**Background**

Indoor cats need something to hunt and something to scratch, and many owners don't want a toy that needs batteries. We make household and pet goods on our own production and hand-assembly lines. We want a low floor toy driven only by the cat's paw: a soft mouse that runs in a circle when batted, under a scratching surface. We plan 100,000 a year.

**Goals**

- The mouse runs endlessly both ways. After a bat that brings it to 180 rpm, it coasts for at least four turns.
- Its body passes out of sight and reappears several times a turn.
- A 28 mm wide paw can reach in from every side.
- The scratching surface is at least 140 mm across.
- The owner can open the toy with a household screwdriver to clear out fur.

**Constraints**

- Size: at most 280 mm across and 75 mm high, to suit the shelf carton.
- Mass: aim for half a pound (227 g), with a ceiling of 300 g.
- Load on the scratching surface: 60 N from a standing cat, and 150 N briefly when a cat lands on one paw, anywhere on it.
- Stability: 15 N straight down on the lower edge of any opening must not tip the toy.
- Bite safety: with the mouse held, its eyes, nose, ears and tail each withstand a 90 N pull, the higher value asked of children's toys.
- Environment: indoors, on hard floors, among loose fur.
- Cost: parts and assembly at most €2.50 a toy. The toy must go together on our line with hand tools and simple presses.

## Design

**What the paw asks for**

Two cases size the toy. The first is a light bat that must carry the mouse several turns, so friction matters more than strength. The second is a cat on top: 60 N standing, or 150 N on one paw at the edge of the pad, where support is poorest.

A mouse of about 8 g at 82 mm radius, with its carrier, has an inertia near 6 × 10⁻⁵ kg m². At 180 rpm (18.8 rad/s) it stores ½ × 6 × 10⁻⁵ × 18.8² = 11 mJ. A paw gives that with 0.3 N over 40 mm. Four turns are 25 rad, so drag must stay under 11 / 25 = 0.44 mN m.

**Carrying the mouse round**

| Option | Working | Result |
|---|---|---|
| Mouse slides in a ring channel | 0.3 × 0.08 N × 82 mm = 2 mN m | under one turn |
| Arm on a moulded 6 mm plastic journal | about 0.7 mN m | under three turns |
| Arm on a 3 mm steel pin | about 0.3 mN m with air, estimated | nearly six turns |

The steel pin wins. The mouse's one-sided weight tips the hub, so the hub is long: 29.1 mm, with a 4 mm bearing land at each end of its bore. The side force at each land is then about 0.3 N. The weight rests on a ring only 5.4 mm across, on top of the base's post. A skirt on the hub reaches 2 mm below that face to help keep fur out.

**Stacking the height, spreading the width**

From the floor up: feet 3 mm, base 1.2, gap 7.8, mouse 26, gap 10.2, deepest ribs 11.5, deck 1.5 and felt 2. The pad's top is at 63.2 mm. The arms crest at 67 mm and then fall to the deck.

The deck is 174 mm across and carries a 164 mm pad. A 28 mm paw needs room beside it, so the wall stands 35 mm outside the deck's edge at the sill, which gives 250 mm overall.

**Three arms or four**

The arms join deck and wall, and hide the mouse. Each is 29° wide, about 60 mm at the wall, against a mouse body of 54.5 mm. With three such arms the deck's edge would span 124 mm between them; with four it spans 88 mm. Sag grows with about the cube of the span, so three would sag 2.8 times as far. Four it is.

**Getting a cat's weight to the floor**

- Eight ribs run from a ring round the pivot into the arms, one on each side of each arm's cut-out. They thicken to 1.7 mm from the outer ring on and run out under the crest.
- Ring ribs at 64 and 70 mm radius span the openings. Four cross ribs lead to the centre.
- The pin has a second job. After 0.4 mm of sag the deck stands on its end, and a foot sits below it. All of 150 N on the pin's chamfered end, 2.4 mm across, is 150 / 4.52 = 33 MPa. The hub still has 1 mm of end play.
- Eight feet stand on a 228 mm circle, one beside each screw and one under each opening. There the shell's edge rests on a ledge of the base, so a paw on the sill presses on the foot.

**An arm that gives way**

A paw will press the mouse to the floor. A stiff arm would pass that force to the pivot. This one is a 2 × 8 mm acetal strip with a low rib that fades out. Bending 7.8 mm over 75 mm strains a plain strip 1.5 × 2 × 7.8 / 75² = 0.4%. The rib raises that slightly, and the arm still springs back.

The arm passes right through the mouse's core, in notches that stop it twisting, and a peg above and below takes a pull. The nose is a stud of the core that stands out through the plush. Pulled sideways with 90 N, a 4 mm stud would reach 43 MPa, near yield; this one is 5 mm across and stays at 43 × (4/5)³ = 22 MPa. The core's snout is 5 mm across too, so its upper half keeps 0.5 mm of wall round the nose; a 4 mm snout would leave next to none.

The eyes are embroidered on the back plush. As 3 mm studs they would yield near 45 × 2.65 / 4.3 = 28 N sideways, and glued-on beads could be bitten off. Ten stitches of 8 N thread, with two legs each, hold 10 × 2 × 8 = 160 N if the knit does.

**Materials and processes at 100,000 a year**

The cost aim decides the shell's shape. Every opening is closed by cavity steel meeting core steel along the pull, so the mould needs no slides. Polypropylene would be lighter, but the pad and feet hold by adhesive, which bonds poorly to it. Hence ABS.

| Piece | Material | Process | What that asks of the shape |
|---|---|---|---|
| Shell | ABS | injection moulding | 2° wall draft, 3° at the paw openings; centre sprue drilled off under the pad |
| Base | ABS | injection moulding | post, cups and rim drawn upward |
| Rotor | acetal (POM) | injection moulding | bore tapers between its lands |
| Mouse core, two halves | ABS | injection moulding | hollow, 1.2 mm wall |
| Plush, two panels | fabric | stretched over a former and trimmed | one panel shape for belly and back |
| Tail | fabric | die cutting | flat, with an eye |
| Ears | felt | die cutting | one shape for both sides |
| Scratch pad | felt | die cutting | adhesive-backed disc |

Bought parts are one ISO 2338 pin, 3 × 50 mm; four 2.9 × 50 mm thread-forming screws; and nine stick-on rubber feet, 12 × 3 mm. Pin and screws are longer than their standards list for these diameters, so both are ordered to length. There is no motor, cable or hose.

**Long columns, long screws**

The shell's screw columns reach down to the base. A short screw would leave each column solid, which sinks, or cored on a thin pin over 50 mm long. So each column is a tube on a stout 5 mm core pin, narrowing to a 2.4 mm pilot near the top. The 50 mm screw bites there over about 6 mm, twice its diameter.

**Putting it together, taking it apart**

1. Embroider the eyes on the back plush and tack the ears to it.
2. Lay the arm in the lower core half, put the tail's eye over its dowel, and cement on the upper half.
3. Glue on both plush panels and sew the seam, through the tail.
4. Press the pin into the base and drop the rotor over it.
5. Scrape the inner edge of each sill round, then lower the shell. The base's rim enters it 8 mm before it seats and the pin enters its socket 7 mm before, so the rim centres the shell first and a funnel finds the pin.
6. Stick in the pad, drive the screws from below, and add the feet.

Four screws open the toy again, and no foot covers one. The core stays on the arm for good; a worn cover is cut off and a new one glued and sewn on.

**Check against the brief**

| Target | Verdict |
|---|---|
| Endless, both ways | met; no stops |
| Four turns from 180 rpm | to be tested; nearly six estimated |
| Body hidden and seen again | met, four times a turn, seen square on from outside; from above, the cut-outs give glimpses, and the tail stays in view |
| 28 mm paw | met, 35 mm |
| Pad 140 mm | met, 164 mm |
| Household screwdriver | met, four cross-head screws |
| 280 × 75 mm | met, 250 × 67 mm |
| 227 g aim, 300 g ceiling | aim missed, ceiling kept: about 260 g estimated, to be weighed; a question for the buyer: may strength come before the aim? |
| 60 N standing | to be tested; estimated margin over 2 on yield, sag up to 2.8 mm |
| 150 N landing | missed: no margin against yield; to be tested once that is mended |
| 15 N on a sill | met at the worst place, between two feet: 2.55 N × 110.4 / 12.5 = 22.5 N |
| 90 N pull | to be tested on the nose (22 MPa sideways, half of yield), eyes (160 N of thread, estimated), ears and tail |
| Loose fur | to be tested; the skirt covers the hub's lower end, but the upper end is open, and needs a skirt of its own if fur winds in there |
| Hand tools and simple presses | met; scraper, cement, needle, pin press and screwdriver |
| €2.50 | not costed; parts and assembly, with the scraping of the sills, must be added up before release; served by a shell mould without slides and one plush panel shape |

Weak spots:

- A 150 N landing at the pad's edge, beside an arm, is estimated to reach the yield of ABS at small spots. More ribs would add mass that is already over the aim. Still, the ribs must be deepened where they enter the arms, until a landing stays well below yield; the depth has to be worked out, and it uses up some of the gap above the mouse and of the 300 − 260 = 40 g left under the ceiling.
- A nose that is bitten off can choke a cat or a child. Its margin of 45 / 22 = 2 against yield is an estimate, which the pull test has to prove.
- A claw that hooks a sill and pulls outward tips the toy at about 2.55 × 110 / 38 = 7 N, but only if something stops the feet, which otherwise slide first. The brief sets no limit for such a pull, so the buyer must be asked for one; a higher value takes a heavier base or lower sills.
- The openings are rounded 0.8 mm outside, but the sill's inner edge leaves the mould square, and a paw rubs over it at every bat. The line scrapes off any flash and rounds the edge to about 0.5 mm. That is handwork, so each sill must be felt with a finger before the shell goes on.
- The webs behind the columns may leave a faint sink line; if the first mouldings show it, the webs must be thinned where they meet the wall.

The model that follows still has the old ribs. I won't release it until they are deepened, the cost is added up and the buyer has answered the question about mass.

design.py (build123d, millimetres) builds the pieces and their assembly, and ends with product, the parts list, where each made piece names the folder of its shop programs. Its other words: bodies: what moves as one, the first standing still; joins: how the copies of a body hold; joints: a tree, each at 0 in the pose drawn; order: each copy with the way it comes from, and how far; show: about six seconds of the product at work; carries: the load of its use; yearly: how many are made in a year; spec: the ratings, loads, sizes and flows of such a product.

FILE: design.py
"""Paw-driven cat chase toy: a plush mouse circles on a free rotor under a felt scratch pad."""
from math import cos, radians, sin, sqrt, tan

from build123d import *


# Moulding; angles in degrees
SHUT_OFF_DRAFT = 3
WALL_DRAFT = 2
DRAFT = 1
BORE_DRAFT = 0.6
RIB_DRAFT = 0.5
RIB_T = 0.9
ROOT_R = 0.4  # at the roots of ribs and bosses
LEAD_IN = 0.4
LAP = 0.8  # a rib or boss runs so far into the wall that carries it
SPRUE_D = 5  # at the piece, where it is widest

# Shell; heights are from the floor
SHELL_R = 125
WALL = 1.5
ARM_WALL = 2.7  # the wall thickens over the shoulders, where the cut-outs weaken the arms
SKIRT_Z = 2
CREST_Z = 67
SHOULDER_R = 16
DISH_ANGLE = 15  # the arms fall toward the deck
DISH_BLEND_R = 20
ARMS = 4
ARM_ANGLE = 29
SILL_Z = 38
SILL_CORNER_R = 10
DECK_CORNER_R = 10.5
DECK_R = 87
RIM_Z = 62.5
LIP_T = 1.1  # the deck's edge is turned down
LIP_Z = 58.7
EDGE_R = 0.8  # round the paw openings

# Scratch pad and its tray
PAD_R = 82
PAD_GAP = 0.4
PAD_T = 2  # needle felt of 600 g/m2
RECESS = 1.3
SEAT_Z = RIM_Z - RECESS
ROOF_Z = SEAT_Z - WALL
GATE_WELL_D = 5.5  # the dimple under the pad where the sprue is drilled off
DRILL_POINT = 118
GATE_WELL_H = GATE_WELL_D / 2 / tan(radians(DRILL_POINT / 2))

# Cut-outs in the arms: x across the arm, y outward from the centre
GROOVE_W = 1.2  # the fish's spine and the mouse's tail
GROOVE_H = 0.6  # they leave the arm whole beneath them
CUT_CORNER_R = 1
FISH_SPINE = ((-15, 97.8), (-3, 99), (8, 98.5))
FISH_RIBS = ((-10, 98.5), (-3.5, 99), (2.5, 99))
FISH_RIB_SIZE = (1.5, 5)
FISH_HEAD = ((6.5, 93.5), (13, 94), (20, 96.5), (13.5, 101.5), (6.5, 103.5))
FISH_TAIL = ((-13, 98), (-19, 102.5), (-17, 97.5), (-16, 91.5))
MOUSE_BACK = ((-8, 101), (-6, 94), (1, 91), (11, 94), (19, 101))
MOUSE_EAR = ((7.5, 93), (9.5, 89.5))
MOUSE_EAR_W = 3
MOUSE_TAIL = ((-6, 99.5), (-13, 99.5), (-18, 95))

# Screw columns, one behind each arm
COLUMN_AT = 114
COLUMN_D = 6.8
COLUMN_Z = 9.5
WEB_Z = 12
WEB_T = 0.7  # at its foot; with its draft it stays thinner than the wall that it meets
COLUMN_BORE = 5  # a thin-walled tube up to the boss, on a stout core pin
STEP_H = 2  # a cone leads the screw into the pilot
PILOT_D = 2.4  # for a 2.9 mm thread-forming screw
PILOT_Z = (49.5, 63)  # the screw grips over 2 d, and the boss is cored to the shoulder's wall

# Ribs under the deck, which carry a cat anywhere on the pad to the spindle and the arms
DECK_RIB_T = 1  # at the tip
DECK_RIB_H = 10
DECK_HUB_R = 10
DECK_RINGS = ((64, 10), (70, 8))  # radius, depth; they span the openings
DECK_RING_T = 1.4
CROSS_RIB_R = 50  # the ribs toward the openings run out from here to the rim
LONG_RIB_ANGLE = 12.5  # two ribs run into each arm, one on each side of its cut-out
HAUNCH_T = 1.7  # they thicken from the outer ring on
HAUNCH_H = 11.5
HAUNCH_R = (76, 104)  # and run out between these radii, under the crest

# Stick-on rubber feet 12 x 3: one beside each column, one under each sill, one under the spindle
RIM_FEET = 2 * ARMS
FOOT_D = 12
FOOT_TIP_D = 10.1
FOOT_H = 3
FOOT_AT = 114
FOOT_ANGLE = 7  # from its column, so that a driver still reaches the screw
FOOT_RING_R = 7.5

# Base
BASE_T = 1.2
BASE_GAP = 0.5
BASE_EDGE_Z = 1.5
BASE_RIM_Z = 10
BASE_RIM_T = 1.5  # at its root; the rim is the beam from column to foot
BASE_CORNER_R = 1.5
CUP_D = 10.4
CUP_Z = 10.5
CUP_ROOF_T = 1.5
NEST_PLAY = 1
BASE_RIBS = 8
BASE_RIB_H = 1.2
BASE_RING_R = 60
BASE_GATE_AT = 24
LEDGE_W = 16  # under each sill the shell's edge stands on a ledge, beside the foot
LEDGE_T = 1
LEDGE_Z = SKIRT_Z - LEDGE_T
HEAD_RECESS_D = 7.2
CLEARANCE_D = 3.6
FLOOR_Z = FOOT_H + BASE_T
HEAD_Z = COLUMN_Z - CUP_ROOF_T

# Pan-head thread-forming screws 2.9 x 50
SCREW_D = 2.9
SCREW_L = 50
SCREW_TIP = (0.6, 2.3)  # across, long
SCREW_HEAD = (5.5, 2.4)  # across, high
SCREW_CROSS = (3, 0.7, 1.5)  # long, wide, deep

# Pivot: an ISO 2338 pin 3 x 50, pressed into a post on the base and steadied by a socket under the deck
SPINDLE_D = 3
SPINDLE_L = 50
SPINDLE_Z = 6.5
SPINDLE_CHAMFER = 0.3
SPINDLE_FLOAT = 0.4  # under a cat the deck settles so far, and then stands on the pin
POST_SEAT_L = 9
POST_BORE = 2.95  # a press fit
POST_D = 6.6
POST_Z = 19
POST_MOUTH_D = 3.6
GUSSETS = 4
GUSSET_R = 20
GUSSET_Z = 15
SOCKET_Z = 49.5  # the base's rim has centred the shell before the pin gets here
SOCKET_D = 7.6
SOCKET_BORE = 3.15  # a slip fit
SOCKET_SEAT_L = 2.5
SOCKET_MOUTH_D = 5.8  # a funnel finds the pin, and lets the deck rock without bending it
END_PLAY = 1.4  # the hub stays free with the deck down on the shortest pin

# Rotor: origin on the axis in the arm's mid-plane, arm along +x
MOUSE_AT = 82
MOUSE_Z = 25
ROTOR_ANGLE = -85
RUN_BORE = 3.2
JOURNAL_L = 4  # a land at each end of the bore; the upper one is wider by the draft between them
HUB_D = 6.6
THRUST_D = 5.4
HUB_SKIRT_D = 14
HUB_SKIRT_T = 1.4
HUB_SKIRT_LAP = 2
ARM_T = 2
ARM_W = 8
ARM_ROOT_W = 10
ARM_ROOT_R = 5
ARM_NECK = 66  # the arm is flat and parallel from here on
ARM_RIB_T = 5  # low and wide: under a paw the arm springs to the floor or the deck, and back
ARM_RIB_H = 1.1
PEG_D = 3
PEG_H = 5

# Mouse: nose toward +x, origin where the arm crosses its axis
RUMP_X = -10
RUMP_R = 10
SNOUT_X = 27
SNOUT_R = 2.5  # grows with the nose, to keep a wall round its root
CORE_T = 1.2
PEG_BORE = 3.3
PEG_BORE_Z = 8
PEG_BOSS_D = 5.4
NOTCH_PLAY = 0.3  # round the arm, so that the halves seat on their rims alone
DOWEL_X = -12
DOWEL_D = 2.5
DOWEL_H = 4.5
DOWEL_BORE = 2.8
DOWEL_BOSS_D = 4.8
PLUSH_T = 3  # cloth and pile
TAIL_T = 2
TAIL_W = 6
TAIL_PATH = ((DOWEL_X, 0), (-24, 0), (-52, -5))
TAIL_EYE_D = (10, 3)  # outside, hole
TAIL_NECK_R = 2
TAIL_PINCH = 0.4
EAR_T = 1.5
EAR_R = 4.5
EAR_ROOT_R = 3
EAR_L = 5
EAR_X = 10
EAR_SPLAY = 50
EAR_LIFT = 22
EAR_SINK = 1.2  # a bar tack draws the root down into the pile
NOSE_D = 5  # withstands a sideways pull
NOSE_X = (24.5, 31.5)  # root, tip
MUZZLE_X = 28.5  # the plush ends here, round the nose
CHEEK_X = 26  # the core's back ends here, round the nose's root

# The mouse's flank is one arc, tangent to the rump and to the snout
FLANK_R = ((SNOUT_X - RUMP_X) ** 2 + RUMP_R ** 2 - SNOUT_R ** 2) / (2 * (RUMP_R - SNOUT_R))
# The shell's revolves start in the middle of an opening
OPENING_ANGLE = 180 / ARMS
ON_BOTTOM = (Align.CENTER, Align.CENTER, Align.MIN)
ON_TOP = (Align.CENTER, Align.CENTER, Align.MAX)


def lean(height, angle):
    """How far a drafted face moves sideways over a height."""
    return abs(height) * tan(radians(angle))


def outline(plane, *corners):
    """A sketch through corners (u, v), rounded where a corner is (u, v, radius)."""
    with BuildSketch(plane) as sketch:
        with BuildLine():
            Polyline(*[corner[:2] for corner in corners], close=True)
        make_face()
        for u, v, *radius in corners:
            if radius:
                fillet(sketch.vertices().sort_by_distance((u, v, 0))[0], *radius)
    return sketch.sketch


def turned(*corners):
    """A solid of revolution about z, from the (r, z) corners of its half section."""
    section = outline(Plane.XZ, *corners)
    with BuildPart() as solid:
        revolve(section, axis=Axis.Z)
    return solid.part


def flank_corners(at, side, tip_z, face_z, angle):
    """One drafted flank of a rib or boss, from its tip to a rounded root on the face that carries it."""
    root, sunk_z = at + side * lean(face_z - tip_z, angle), face_z + (LAP if face_z > tip_z else -LAP)
    return [(at, tip_z), (root, face_z, ROOT_R), (root + side * LAP, face_z), (root + side * LAP, sunk_z)]


def rib(side_view, thickness, tip_z, face_z):
    """A rib in the XZ plane, from the corners of its side view."""
    right, left = (flank_corners(side * thickness / 2, side, tip_z, face_z, RIB_DRAFT) for side in (1, -1))
    side_sketch, section = outline(Plane.XZ, *side_view), outline(Plane.YZ, *right, *left[::-1])
    with BuildPart() as blade:
        extrude(side_sketch, amount=3 * thickness, both=True)
        extrude(section, amount=2 * SHELL_R, both=True, mode=Mode.INTERSECT)
    return blade.part


def ring_rib(radius, tip_z, face_z, thickness=RIB_T):
    outer, inner = (flank_corners(radius + side * thickness / 2, side, tip_z, face_z, BORE_DRAFT) for side in (1, -1))
    return turned(*outer, *inner[::-1])


def boss(diameter, tip_z, face_z):
    side = flank_corners(diameter / 2, 1, tip_z, face_z, DRAFT)
    return turned((0, tip_z), *side, (0, side[-1][1]))


def shell_section(inset, top_inset):
    """Half section of the shell, inset from its outer face at the side and at the top: ring wall, shoulder, dish and deck."""
    wall, dish = radians(WALL_DRAFT), radians(DISH_ANGLE)
    centre_z, r, level = CREST_Z - SHOULDER_R - (top_inset - inset), SHOULDER_R - inset, RIM_Z - top_inset
    centre_r = SHELL_R - lean(centre_z - SKIRT_Z, WALL_DRAFT) - SHOULDER_R / cos(wall)
    side = (centre_r + r * cos(wall), centre_z + r * sin(wall))
    top = (centre_r - r * sin(dish), centre_z + r * cos(dish))
    dish_foot = (top[0] - (top[1] - level) / tan(dish), level)
    with BuildSketch(Plane.XZ) as section:
        with BuildLine():
            Polyline(top, dish_foot, (0, level), (0, SKIRT_Z), (SHELL_R - inset / cos(wall), SKIRT_Z), side)
            RadiusArc(side, top, -r)
        make_face()
        if not inset:
            fillet(section.vertices().sort_by_distance((*dish_foot, 0))[0], DISH_BLEND_R)
    return section.sketch


def shell_skin(depth):
    """The shell as a solid, a depth under its outer face."""
    section = shell_section(depth, depth).rotate(Axis.Z, OPENING_ANGLE)
    with BuildPart() as solid:
        revolve(section, axis=Axis.Z)
    return solid.part


def shell_room():
    """The room in the shell; under the deck it steps round the pad's tray and the lip."""
    inside, lip_in, lip_out = shell_section(WALL, ARM_WALL), DECK_R - LIP_T, DECK_R + LIP_T / 2
    deck = turned((0, ROOF_Z), (lip_in - lean(ROOF_Z - LIP_Z, SHUT_OFF_DRAFT), ROOF_Z, ROOT_R), (lip_in, LIP_Z), (lip_out, LIP_Z),
                  (lip_out + lean(RIM_Z - LIP_Z, SHUT_OFF_DRAFT), RIM_Z), (0, RIM_Z))
    with BuildPart() as room:
        revolve(inside, axis=Axis.Z)
        add(deck, mode=Mode.SUBTRACT)
    return room.part.rotate(Axis.Z, OPENING_ANGLE)


def paw_opening():
    """What one opening takes out of the shell, between the arms on +x and +y."""
    sill_plane, far = Plane.XY.offset(SILL_Z), Vector(2 * SHELL_R, 0)
    with BuildPart() as opening:
        with BuildSketch(sill_plane) as plan:
            Polygon((0, 0), far.rotate(Axis.Z, ARM_ANGLE / 2), far.rotate(Axis.Z, 360 / ARMS - ARM_ANGLE / 2), align=None)
            Circle(DECK_R + lean(RIM_Z - SILL_Z, SHUT_OFF_DRAFT), mode=Mode.SUBTRACT)
            fillet(plan.vertices().sort_by_distance((0, 0, 0))[:2], DECK_CORNER_R)
        extrude(amount=CREST_Z)
        draft(opening.faces().sort_by(Axis.Z)[1:-1], sill_plane, -SHUT_OFF_DRAFT)
        fillet(opening.faces().sort_by(Axis.Z)[0].edges().sort_by_distance((0, 0, 0))[:-1], SILL_CORNER_R)
    return opening.part


def fish_figure():
    with BuildSketch() as fish:
        with BuildLine():
            ThreePointArc(*FISH_HEAD[:3])
            ThreePointArc(*FISH_HEAD[2:])
            Line(FISH_HEAD[-1], FISH_HEAD[0])
        make_face()
        Polygon(*FISH_TAIL, align=None)
        fillet(fish.vertices(), CUT_CORNER_R)
        with Locations(*FISH_RIBS):
            Ellipse(*FISH_RIB_SIZE)
    return fish.sketch


def mouse_figure():
    with BuildSketch() as mouse:
        with BuildLine():
            Spline(*MOUSE_BACK)
            Line(MOUSE_BACK[-1], MOUSE_BACK[0])
        make_face()
        fillet(mouse.vertices(), CUT_CORNER_R)
        SlotArc(Edge.make_line(*MOUSE_EAR), MOUSE_EAR_W)
    return mouse.sketch


def figure_grooves():
    """The fishes' spines and the mice's tails, sunk into the top of the arms."""
    floor = shell_skin(GROOVE_H)
    with BuildPart() as grooves:
        with BuildSketch(Plane.XY.offset(ROOF_Z)):
            with PolarLocations(0, ARMS // 2):
                SlotArc(Edge.make_three_point_arc(*FISH_SPINE), GROOVE_W)
            with PolarLocations(0, ARMS // 2, start_angle=360 / ARMS):
                SlotArc(Edge.make_three_point_arc(*MOUSE_TAIL), GROOVE_W)
        extrude(amount=CREST_Z - ROOF_Z)
        add(floor, mode=Mode.SUBTRACT)
    return grooves.part


def sharp_edges(part, above):
    """The edges above a height at which two faces meet at an angle."""
    normals = {}
    for face in part.faces():
        for edge in face.edges():
            if (edge @ 0.5).Z > above:
                normals.setdefault(edge, []).append(face.normal_at(edge @ 0.5))
    return [edge for edge, pair in normals.items() if len(pair) == 2 and pair[0].get_angle(pair[1]) > DISH_ANGLE]


def screw_column():
    """One column with the web that ties it to the wall, trimmed to the middle of the shell's wall."""
    tip_r, height, limit = COLUMN_D / 2, CREST_Z - COLUMN_Z, shell_skin(WALL / 2)
    web = rib(((COLUMN_AT, WEB_Z), (SHELL_R, WEB_Z), (SHELL_R, CREST_Z), (COLUMN_AT, CREST_Z)), WEB_T, WEB_Z, CREST_Z + WALL)
    with BuildPart() as column:
        with Locations((COLUMN_AT, 0, COLUMN_Z)):
            Cone(tip_r, tip_r + lean(height, RIB_DRAFT), height, align=ON_BOTTOM)
        add(web)
        add(limit, mode=Mode.INTERSECT)
    return column.part


def long_rib():
    """A rib from the deck's hub ring into an arm, where its haunch passes the cut-out"""
    (knee_r, end_r), ring_r, sunk_z = HAUNCH_R, DECK_RINGS[-1][0], ROOF_Z + LAP
    hub_z, knee_z, end_z = ROOF_Z - DECK_RIB_H, ROOF_Z - HAUNCH_H, CREST_Z - ARM_WALL
    web = rib(((DECK_HUB_R, sunk_z), (DECK_HUB_R, hub_z), (ring_r, knee_z), (ring_r, sunk_z)), DECK_RIB_T, knee_z, ROOF_Z)
    haunch = rib(((ring_r, sunk_z), (ring_r, knee_z), (knee_r, knee_z), (end_r, end_z), (end_r, end_z + LAP), (DECK_R, sunk_z)),
                 HAUNCH_T, knee_z, CREST_Z + WALL)
    with BuildPart() as whole:
        add(web)
        add(haunch)
    return whole.part


def make_shell():
    outside, room = shell_section(0, 0).rotate(Axis.Z, OPENING_ANGLE), shell_room()
    opening, fish, mouse, grooves, column = paw_opening(), fish_figure(), mouse_figure(), figure_grooves(), screw_column()
    recess_r = PAD_R + PAD_GAP
    recess = turned((0, SEAT_Z), (recess_r, SEAT_Z, ROOT_R), (recess_r + lean(PAD_T, WALL_DRAFT), SEAT_Z + PAD_T), (0, SEAT_Z + PAD_T))
    pilot_start, pilot_end = PILOT_Z
    screw_hole = turned((0, COLUMN_Z), (COLUMN_BORE / 2, COLUMN_Z), (COLUMN_BORE / 2 - lean(pilot_start - COLUMN_Z, RIB_DRAFT), pilot_start - STEP_H),
                        (PILOT_D / 2, pilot_start), (PILOT_D / 2 - lean(pilot_end - pilot_start, RIB_DRAFT), pilot_end), (0, pilot_end))
    socket, socket_top = boss(SOCKET_D, SOCKET_Z, ROOF_Z), SPINDLE_Z + SPINDLE_L + SPINDLE_FLOAT
    socket_bore = turned((0, SOCKET_Z), (SOCKET_MOUTH_D / 2, SOCKET_Z), (SOCKET_BORE / 2 + lean(SOCKET_SEAT_L, DRAFT), socket_top - SOCKET_SEAT_L),
                         (SOCKET_BORE / 2, socket_top), (0, socket_top))
    rib_start, rib_z, sunk_z = SOCKET_D / 2 - LAP, ROOF_Z - DECK_RIB_H, ROOF_Z + LAP
    cross_rib = rib(((rib_start, sunk_z), (rib_start, rib_z), (CROSS_RIB_R, rib_z), (DECK_R - LIP_T, sunk_z)), DECK_RIB_T, rib_z, ROOF_Z)
    rings = [ring_rib(radius, ROOF_Z - depth, ROOF_Z, DECK_RING_T) for radius, depth in ((DECK_HUB_R, DECK_RIB_H), *DECK_RINGS)]
    beam = long_rib()
    with BuildPart() as shell:
        # Ring wall, shoulders and dished top, with four round-edged paw openings
        revolve(outside, axis=Axis.Z)
        with PolarLocations(0, ARMS):
            add(opening, mode=Mode.SUBTRACT)
        fillet(sharp_edges(shell.part, above=SKIRT_Z), EDGE_R)
        add(room, mode=Mode.SUBTRACT)
        # Tray for the pad
        add(recess, mode=Mode.SUBTRACT)
        # Fish bones in the front and rear arms, mice in the side arms
        with BuildSketch(Plane.XY.offset(ROOF_Z)):
            with PolarLocations(0, ARMS // 2):
                add(fish)
            with PolarLocations(0, ARMS // 2, start_angle=360 / ARMS):
                add(mouse)
        extrude(amount=CREST_Z - ROOF_Z, mode=Mode.SUBTRACT)
        add(grooves, mode=Mode.SUBTRACT)
        # Screw columns
        with PolarLocations(0, ARMS):
            add(column)
        with PolarLocations(COLUMN_AT, ARMS):
            add(screw_hole, mode=Mode.SUBTRACT)
        # Socket for the spindle, and ribs that lead a cat's weight to it and into the arms
        add(socket)
        add(rings)
        with PolarLocations(0, ARMS, start_angle=OPENING_ANGLE):
            add(cross_rib)
        for side in (1, -1):
            with PolarLocations(0, ARMS, start_angle=side * LONG_RIB_ANGLE):
                add(beam)
        add(socket_bore, mode=Mode.SUBTRACT)
        with Locations((0, 0, SEAT_Z)):
            Cone(0, GATE_WELL_D / 2, GATE_WELL_H, align=ON_TOP, mode=Mode.SUBTRACT)
    return shell.part


def base_radius(z):
    """The outside of the base's rim, which pilots in the shell's wall."""
    return SHELL_R - WALL - BASE_GAP - (z - SKIRT_Z) * tan(radians(WALL_DRAFT))


def foot_places():
    return [Location(), *PolarLocations(FOOT_AT, RIM_FEET, start_angle=FOOT_ANGLE).local_locations]


def make_base():
    rim_r, rib_z, sunk_z = base_radius(FLOOR_Z) - BASE_RIM_T, FOOT_H - BASE_RIB_H, FLOOR_Z - LAP
    section = outline(Plane.XZ, (0, FOOT_H), (rim_r, FOOT_H, ROOT_R), (rim_r + lean(FOOT_H - BASE_EDGE_Z, SHUT_OFF_DRAFT), BASE_EDGE_Z),
                      (base_radius(BASE_EDGE_Z), BASE_EDGE_Z), (base_radius(BASE_RIM_Z - LEAD_IN), BASE_RIM_Z - LEAD_IN),
                      (base_radius(BASE_RIM_Z) - LEAD_IN, BASE_RIM_Z), (rim_r + lean(BASE_RIM_Z - FLOOR_Z, RIB_DRAFT), BASE_RIM_Z),
                      (rim_r, FLOOR_Z, BASE_CORNER_R), (0, FLOOR_Z))
    post, gusset_start = boss(POST_D, POST_Z, FLOOR_Z), POST_D / 2 - LAP
    post_bore = turned((0, SPINDLE_Z), (POST_BORE / 2, SPINDLE_Z), (POST_BORE / 2, SPINDLE_Z + POST_SEAT_L), (POST_MOUTH_D / 2, POST_Z), (0, POST_Z))
    gusset = rib(((gusset_start, sunk_z), (GUSSET_R, sunk_z), (gusset_start, GUSSET_Z)), RIB_T, GUSSET_Z, FLOOR_Z)
    cup, nest_r, head_r = boss(CUP_D, CUP_Z, FLOOR_Z), (COLUMN_D + NEST_PLAY) / 2, HEAD_RECESS_D / 2
    screw_hole = turned((0, FOOT_H), (head_r + lean(HEAD_Z - FOOT_H, DRAFT), FOOT_H), (head_r, HEAD_Z, ROOT_R), (CLEARANCE_D / 2, HEAD_Z),
                        (CLEARANCE_D / 2, COLUMN_Z), (nest_r, COLUMN_Z), (nest_r + LEAD_IN, CUP_Z), (0, CUP_Z))
    foot_ring, ring, stump = ring_rib(FOOT_RING_R, rib_z, FOOT_H), ring_rib(BASE_RING_R, rib_z, FOOT_H), boss(SPRUE_D, LEDGE_Z, FOOT_H)
    spoke_end = rim_r + LAP
    spoke = rib(((FOOT_RING_R, rib_z), (spoke_end, rib_z), (spoke_end, FOOT_H + LAP), (FOOT_RING_R, FOOT_H + LAP)), RIB_T, rib_z, FOOT_H)
    ledge_in, ledge_out = rim_r + LEAD_IN, SHELL_R - LEAD_IN
    with BuildPart() as base:
        # Floor and upright rim
        revolve(section, axis=Axis.Z)
        # Ledges that lead a paw's weight on a sill to the foot under it
        with BuildSketch(Plane.XY.offset(LEDGE_Z)):
            with PolarLocations(FOOT_AT, ARMS, start_angle=FOOT_ANGLE + OPENING_ANGLE):
                Rectangle(SHELL_R, LEDGE_W)
            Circle(ledge_out, mode=Mode.INTERSECT)
            Circle(ledge_in, mode=Mode.SUBTRACT)
        extrude(amount=LEDGE_T)
        # Gusseted post for the spindle
        add(post)
        with PolarLocations(0, GUSSETS):
            add(gusset)
        add(post_bore, mode=Mode.SUBTRACT)
        # Ribs underneath, rings that locate the feet, and the clipped stump of the sprue
        add(ring)
        with Locations(*foot_places()):
            add(foot_ring)
        with PolarLocations(0, BASE_RIBS, start_angle=180 / BASE_RIBS):
            add(spoke)
        with Locations((BASE_GATE_AT, 0)):
            add(stump)
        # Cups that nest the shell's columns and sink the screw heads
        with PolarLocations(COLUMN_AT, ARMS):
            add(cup)
            add(screw_hole, mode=Mode.SUBTRACT)
    return base.part


def make_scratch_pad():
    with BuildPart() as pad:
        with BuildSketch():
            Circle(PAD_R)
        extrude(amount=PAD_T)
    return pad.part


def flank(x, grow=0):
    """Radius of the mouse at x, grow outside its core, and the slope there in degrees."""
    rise = sqrt((FLANK_R + grow) ** 2 - (x - RUMP_X) ** 2)
    return rise - FLANK_R + RUMP_R, Vector(0, rise).get_angle(Vector(x - RUMP_X, rise))


def mouse_half(grow):
    """The upper half of the mouse's body as a solid, grow outside its core."""
    cheek = Vector(SNOUT_X, 0) + Vector(SNOUT_X - RUMP_X, FLANK_R - RUMP_R).normalized() * (SNOUT_R + grow)
    rear, haunch, tip = (RUMP_X - RUMP_R - grow, 0), (RUMP_X, RUMP_R + grow), (SNOUT_X + SNOUT_R + grow, 0)
    with BuildPart() as body:
        with BuildSketch():
            with BuildLine():
                RadiusArc(rear, haunch, RUMP_R + grow)
                RadiusArc(haunch, cheek, FLANK_R + grow)
                RadiusArc(cheek, tip, SNOUT_R + grow)
                Line(tip, rear)
            make_face()
        revolve(axis=Axis.X, revolution_arc=180)
    return body.part


def make_rotor():
    low, high, half_t = POST_Z - MOUSE_Z, SOCKET_Z - END_PLAY - MOUSE_Z, ARM_T / 2
    bore_r, hub_r, skirt_r, skirt_z = RUN_BORE / 2, HUB_D / 2, HUB_SKIRT_D / 2, low - HUB_SKIRT_LAP
    upper_r = bore_r + lean(high - low - 2 * JOURNAL_L, BORE_DRAFT)
    skirt_lean, skirt_in = lean(skirt_z + half_t, DRAFT), skirt_r - HUB_SKIRT_T
    hub = turned((bore_r + LEAD_IN / 2, low), (THRUST_D / 2, low), (hub_r, low + LAP), (hub_r + lean(low, DRAFT), -half_t, ROOT_R),
                 (skirt_in - skirt_lean, -half_t, ROOT_R), (skirt_in, skirt_z), (skirt_r - skirt_lean, skirt_z), (skirt_r, -half_t),
                 (skirt_r, half_t), (hub_r + lean(high, DRAFT), half_t, LAP), (hub_r, high),
                 (upper_r + LEAD_IN, high), (upper_r, high - LEAD_IN), (upper_r, high - JOURNAL_L), (bore_r, low + JOURNAL_L), (bore_r, low + LEAD_IN))
    rib_start, rib_top = hub_r - LAP, half_t + ARM_RIB_H
    arm_rib = rib(((rib_start, 0), (ARM_NECK, 0), (ARM_NECK, half_t), (rib_start, rib_top)), ARM_RIB_T, rib_top, half_t)
    peg_r, peg_z = PEG_D / 2, half_t + PEG_H
    peg = turned((0, -peg_z), (peg_r - LEAD_IN, -peg_z), (peg_r, LEAD_IN - peg_z), (peg_r, peg_z - LEAD_IN), (peg_r - LEAD_IN, peg_z), (0, peg_z))
    tip = MOUSE_AT + flank(ARM_W / 2)[0] - NOTCH_PLAY
    with BuildPart() as rotor:
        # Arm: its end passes right through the mouse's core
        with BuildSketch() as plan:
            Polygon((0, -ARM_ROOT_W / 2), (ARM_NECK, -ARM_W / 2), (tip, -ARM_W / 2), (tip, ARM_W / 2), (ARM_NECK, ARM_W / 2), (0, ARM_ROOT_W / 2), align=None)
            Circle(skirt_r)
            fillet(plan.vertices().sort_by(Axis.X)[:2], ARM_ROOT_R)
            Circle(hub_r, mode=Mode.SUBTRACT)
        extrude(amount=half_t, both=True)
        add(arm_rib)
        # Hub, with a narrow thrust face and a skirt that keeps fur out
        add(hub)
        # Pegs that hold the mouse against a pull
        with Locations((MOUSE_AT, 0)):
            add(peg)
    return rotor.part


def core_notches(reach):
    """Slots in the rim of a core half: for the tail, and for the arm on both sides, so that the mouse cannot twist."""
    side, bottom = 90 - SHUT_OFF_DRAFT, (Align.CENTER, Align.MIN)
    with BuildPart() as notches:
        with BuildSketch(Plane.XZ):
            Trapezoid(ARM_W + 2 * NOTCH_PLAY, (ARM_T + NOTCH_PLAY) / 2, side, align=bottom)
        extrude(amount=reach, both=True)
        with BuildSketch(Plane.YZ.offset(RUMP_X)):
            Trapezoid(TAIL_W + NOTCH_PLAY, (TAIL_T - TAIL_PINCH) / 2, side, align=bottom)
        extrude(amount=-reach)
    return notches.part


def core_half(outside):
    """A half of the mouse's core, hollowed, with the boss for the arm's peg"""
    room, notches = mouse_half(-CORE_T), core_notches(2 * RUMP_R)
    boss_r, boss_z, boss_top, bore_r = PEG_BOSS_D / 2, ARM_T / 2 + NOTCH_PLAY, flank(0)[0] - CORE_T / 2, PEG_BORE / 2
    peg_boss = turned((bore_r + LEAD_IN / 2, boss_z), (boss_r, boss_z), (boss_r + lean(boss_top, DRAFT), boss_top), (0, boss_top),
                      (0, PEG_BORE_Z), (bore_r - lean(PEG_BORE_Z - boss_z, BORE_DRAFT), PEG_BORE_Z, ROOT_R), (bore_r, boss_z + LEAD_IN))
    with BuildPart() as core:
        add(outside)
        add(room, mode=Mode.SUBTRACT)
        add(peg_boss)
        add(notches, mode=Mode.SUBTRACT)
    return core.part


def make_mouse_core_belly():
    half, dowel_r, root_z = core_half(mouse_half(0)), DOWEL_D / 2, flank(DOWEL_X)[0] - CORE_T / 2
    dowel = turned((0, -DOWEL_H), (dowel_r - LEAD_IN, -DOWEL_H), (dowel_r, LEAD_IN - DOWEL_H), (dowel_r, 0), (dowel_r + lean(root_z, DRAFT), root_z), (0, root_z))
    (nose_root, nose_tip), nose_r = NOSE_X, NOSE_D / 2
    with BuildPart() as belly:
        add(half)
        # Dowel that pins the tail and clocks the two halves
        with Locations((DOWEL_X, 0)):
            add(dowel)
        with BuildSketch():
            with BuildLine():
                Polyline((nose_tip, 0), (nose_root, 0), (nose_root, nose_r), (nose_tip - nose_r, nose_r))
                RadiusArc((nose_tip - nose_r, nose_r), (nose_tip, 0), nose_r)
            make_face()
        revolve(axis=Axis.X)
    return belly.part


def make_mouse_core_back():
    half, limit, boss_r, bore_r = core_half(mouse_half(0)), mouse_half(-CORE_T / 2), DOWEL_BOSS_D / 2, DOWEL_BORE / 2
    boss_z, bore_z = TAIL_T / 2, flank(DOWEL_X)[0] - CORE_T - ROOT_R
    blank = turned((bore_r + LEAD_IN / 2, boss_z), (boss_r, boss_z), (boss_r + lean(RUMP_R, DRAFT), RUMP_R), (0, RUMP_R),
                   (0, bore_z), (bore_r - lean(bore_z - boss_z, BORE_DRAFT), bore_z, ROOT_R), (bore_r, boss_z + LEAD_IN))
    # Socket for the belly's dowel, trimmed to the middle of the wall; it keeps the tail's eye on the dowel
    with BuildPart() as socket:
        with Locations((DOWEL_X, 0)):
            add(blank)
        add(limit, mode=Mode.INTERSECT)
    with BuildPart() as back:
        add(half)
        add(socket.part)
        # Seat for the nose's root
        split(bisect_by=Plane.YZ.offset(CHEEK_X), keep=Keep.BOTTOM)
        with BuildSketch(Plane.YZ.offset(CHEEK_X)):
            Circle((NOSE_D + NOTCH_PLAY / 2) / 2)
        extrude(amount=-NOSE_D, mode=Mode.SUBTRACT)
    return back.part


def make_mouse_plush_belly():
    """Knit-backed plush, stretched over the core. Arm and tail come out through the seam between belly and back."""
    outside, core = mouse_half(PLUSH_T), mouse_half(0)
    with BuildPart() as plush:
        add(outside)
        add(core, mode=Mode.SUBTRACT)
        split(bisect_by=Plane.YZ.offset(MUZZLE_X), keep=Keep.BOTTOM)
    return plush.part


def make_mouse_plush_back():
    """The same panel as the belly. The eyes are embroidered on it, with no hard parts."""
    return make_mouse_plush_belly()


def make_mouse_tail():
    eye_d, hole_d = TAIL_EYE_D
    with BuildPart() as tail:
        with BuildSketch() as plan:
            with BuildLine() as path:
                root = Line(*TAIL_PATH[:2])
                TangentArc(*TAIL_PATH[1:], tangent=root % 1)
            SlotArc(path.wire(), TAIL_W)
            # An eye that goes over the core's dowel
            with Locations(TAIL_PATH[0]):
                Circle(eye_d / 2)
            fillet(plan.vertices().sort_by_distance((DOWEL_X - eye_d / 2, 0, 0))[:2], TAIL_NECK_R)
            with Locations(TAIL_PATH[0]):
                Circle(hole_d / 2, mode=Mode.SUBTRACT)
        extrude(amount=TAIL_T)
    return tail.part


def make_mouse_ear():
    slope = (EAR_R - EAR_ROOT_R) / EAR_L
    root, lobe = ([(x + r * slope, side * r * sqrt(1 - slope ** 2)) for side in (1, -1)] for x, r in ((0, EAR_ROOT_R), (-EAR_L, EAR_R)))
    with BuildPart() as ear:
        with BuildSketch():
            with BuildLine():
                ThreePointArc(root[1], (EAR_ROOT_R, 0), root[0])
                Line(root[0], lobe[0])
                ThreePointArc(lobe[0], (-EAR_L - EAR_R, 0), lobe[1])
                Line(lobe[1], root[1])
            make_face()
        extrude(amount=EAR_T)
    return ear.part


def make_spindle():
    with BuildPart() as spindle:
        Cylinder(SPINDLE_D / 2, SPINDLE_L, align=ON_BOTTOM)
        chamfer(spindle.edges().filter_by(GeomType.CIRCLE), SPINDLE_CHAMFER)
    return spindle.part


def make_case_screw():
    (tip_d, tip_l), (head_d, head_h), (cross_l, cross_w, cross_depth) = SCREW_TIP, SCREW_HEAD, SCREW_CROSS
    blank = turned((0, -SCREW_L), (tip_d / 2, -SCREW_L), (SCREW_D / 2, tip_l - SCREW_L), (SCREW_D / 2, 0), (head_d / 2, 0),
                   (head_d / 2, head_h, head_h / 3), (0, head_h))
    with BuildPart() as screw:
        add(blank)
        with BuildSketch(Plane.XY.offset(head_h)):
            Rectangle(cross_l, cross_w)
            Rectangle(cross_w, cross_l)
        extrude(amount=-cross_depth, mode=Mode.SUBTRACT)
    return screw.part


def make_foot():
    with BuildPart() as foot:
        Cone(FOOT_TIP_D / 2, FOOT_D / 2, FOOT_H, align=ON_TOP)
    return foot.part


def on_plush(x, splay):
    """A place in the pile of the mouse's head: at x, splay degrees from the top, z pointing out."""
    radius, slope = flank(x, PLUSH_T)
    return Rot(splay, 0, 0) * Pos(x, 0, radius) * Rot(0, slope, 0) * Pos(0, 0, -EAR_SINK)


ROTOR = Pos(0, 0, MOUSE_Z) * Rot(0, 0, ROTOR_ANGLE)
MOUSE = ROTOR * Pos(MOUSE_AT, 0, 0) * Rot(0, 0, 90)
BELLY = MOUSE * Rot(180, 0, 0)
EARS = [MOUSE * on_plush(EAR_X, side * EAR_SPLAY) * Rot(0, EAR_LIFT, 0) for side in (1, -1)]

if __name__ == "__main__":
    screw, foot, ear = make_case_screw(), make_foot(), make_mouse_ear()
    assembly = Compound(children=[
        Location() * make_base(),  # Base-1
        Location() * make_shell(),  # Shell-1
        Pos(0, 0, SEAT_Z) * make_scratch_pad(),  # Scratch pad-1
        Pos(0, 0, SPINDLE_Z) * make_spindle(),  # Spindle-1
        *[place * Pos(0, 0, HEAD_Z) * Rot(180, 0, 0) * screw for place in PolarLocations(COLUMN_AT, ARMS)],  # Case screw
        *[place * Pos(0, 0, FOOT_H) * foot for place in foot_places()],  # Foot
        ROTOR * make_rotor(),  # Rotor-1
        BELLY * make_mouse_core_belly(),  # Mouse core belly-1
        MOUSE * make_mouse_core_back(),  # Mouse core back-1
        BELLY * make_mouse_plush_belly(),  # Mouse plush belly-1
        MOUSE * make_mouse_plush_back(),  # Mouse plush back-1
        MOUSE * Pos(0, 0, -TAIL_T / 2) * make_mouse_tail(),  # Mouse tail-1
        *[place * ear for place in EARS],  # Mouse ear
    ])

UP, DOWN = [0, 0, 1], [0, 0, -1]
SCREWS = [f"Case screw-{n + 1}" for n in range(ARMS)]
FEET = [f"Foot-{n + 1}" for n in range(RIM_FEET + 1)]
EAR_PLACES = dict(zip(("Mouse ear-1", "Mouse ear-2"), EARS))
# A cat lands on one paw: in the middle, and at the pad's edge before an arm, beside an arm and before an opening
PAW_R = 14
LANDINGS = [Vector(0, 0, SEAT_Z), *[Vector(PAD_R - PAW_R, 0, SEAT_Z).rotate(Axis.Z, angle) for angle in (0, ARM_ANGLE / 2, OPENING_ANGLE)]]

product = {
    "name": "Paw-driven cat chase toy with scratch pad",
    "yearly": 100000,
    "pieces": {
        "Shell": {"folder": "shell", "material": "ABS", "finish": "#74b83e plastic"},
        "Base": {"folder": "base", "material": "ABS", "finish": "black plastic"},
        "Scratch pad": {"folder": "scratch_pad", "material": "felt", "finish": "#a3a2b0 felt"},
        "Rotor": {"folder": "rotor", "material": "acetal (POM)", "finish": "black plastic"},
        "Mouse core belly": {"folder": "mouse_core_belly", "material": "ABS", "finish": "#c8384e plastic"},
        "Mouse core back": {"folder": "mouse_core_back", "material": "ABS", "finish": "black plastic"},
        "Mouse plush belly": {"folder": "mouse_plush_belly", "material": "fabric", "finish": "#8b8d90 fabric"},
        "Mouse plush back": {"folder": "mouse_plush_back", "material": "fabric", "finish": "#8b8d90 fabric"},
        "Mouse tail": {"folder": "mouse_tail", "material": "fabric", "finish": "#8b8d90 fabric"},
        "Mouse ear": {"folder": "mouse_ear", "material": "felt", "finish": "#e8506e felt"},
        "Spindle": {"bought": "ISO2338 3x50"},
        "Case screw": {"bought": f"TAPPING {SCREW_D}x{SCREW_L}"},
        "Foot": {"bought": "FOOT 12x3"},
    },
    "bodies": {
        "housing": ["Base-1", "Shell-1", "Scratch pad-1", "Spindle-1", *SCREWS, *FEET],
        "rotor": ["Rotor-1", "Mouse core belly-1", "Mouse core back-1", "Mouse plush belly-1", "Mouse plush back-1", "Mouse tail-1", *EAR_PLACES],
    },
    "joins": [
        ["Scratch pad-1", "Shell-1", "glue"],  # pad and feet are self-adhesive
        *[[name, "Base-1", "glue"] for name in FEET],
        ["Spindle-1", "Base-1", "press"],
        ["Mouse core back-1", "Mouse core belly-1", "glue"],  # the cemented halves trap the arm by its pegs and the tail by its eye
        *[[f"Mouse plush {half}-1", f"Mouse core {half}-1", "glue"] for half in ("belly", "back")],
        ["Mouse plush back-1", "Mouse plush belly-1", "sew"],  # a furrier's seam all round: edge to edge, overcast, hidden by the pile
        ["Mouse tail-1", "Mouse plush belly-1", "sew"],  # that seam passes through the tail
        *[[name, "Mouse plush back-1", "sew"] for name in EAR_PLACES],  # bar-tacked through the backing, before the core is in the way
    ],
    # The cat's paw drives the one axis, endlessly and both ways: there is no motor, cell, board or cable
    "joints": [{"name": "chase", "type": "hinge", "on": "housing", "moves": "rotor", "at": [0, 0, MOUSE_Z], "axis": UP}],
    "order": [
        {"group": "back with ears", "steps": [
            {"put": ["Mouse plush back-1"]},
            *[{"put": [name], "from": list(Plane(place).z_dir), "travel": 15} for name, place in EAR_PLACES.items()],
        ]},
        {"group": "mouse", "steps": [
            {"put": ["Mouse core belly-1"]},
            {"put": ["Rotor-1"], "from": UP, "travel": 20},
            {"put": ["Mouse tail-1"], "from": UP, "travel": 20},
            {"put": ["Mouse core back-1"], "from": UP, "travel": 20},
            {"put": ["Mouse plush belly-1"], "from": DOWN, "travel": 20},
            {"put": ["@back with ears"], "from": UP, "travel": 20},
        ]},
        {"put": ["Base-1"]},
        {"put": ["Spindle-1"], "from": UP, "travel": 30},
        {"put": ["@mouse"], "from": UP, "travel": 60},
        {"put": ["Shell-1"], "from": UP, "travel": 80},  # the inner edges of its sills are scraped round first
        {"put": ["Scratch pad-1"], "from": UP, "travel": 110},
        {"put": SCREWS, "from": DOWN, "travel": 65},
        {"put": FEET, "from": DOWN, "travel": 15},
    ],
    "show": [
        {"move": {"chase": 35}, "seconds": 0.8},
        {"move": {"chase": 765}, "seconds": 2.8},
        {"move": {"chase": 315}, "seconds": 2},
        {"move": {"chase": 395}, "seconds": 0.9},
    ],
    "carries": [{"on": ["Scratch pad-1"], "newtons": 60}],  # a cat that stands on the pad
    "spec": {"size": [250, 250, 65], "grams": 227, "loads": [{"on": "Shell-1", "newtons": 150, "way": DOWN, "at": list(at)} for at in LANDINGS]},
}
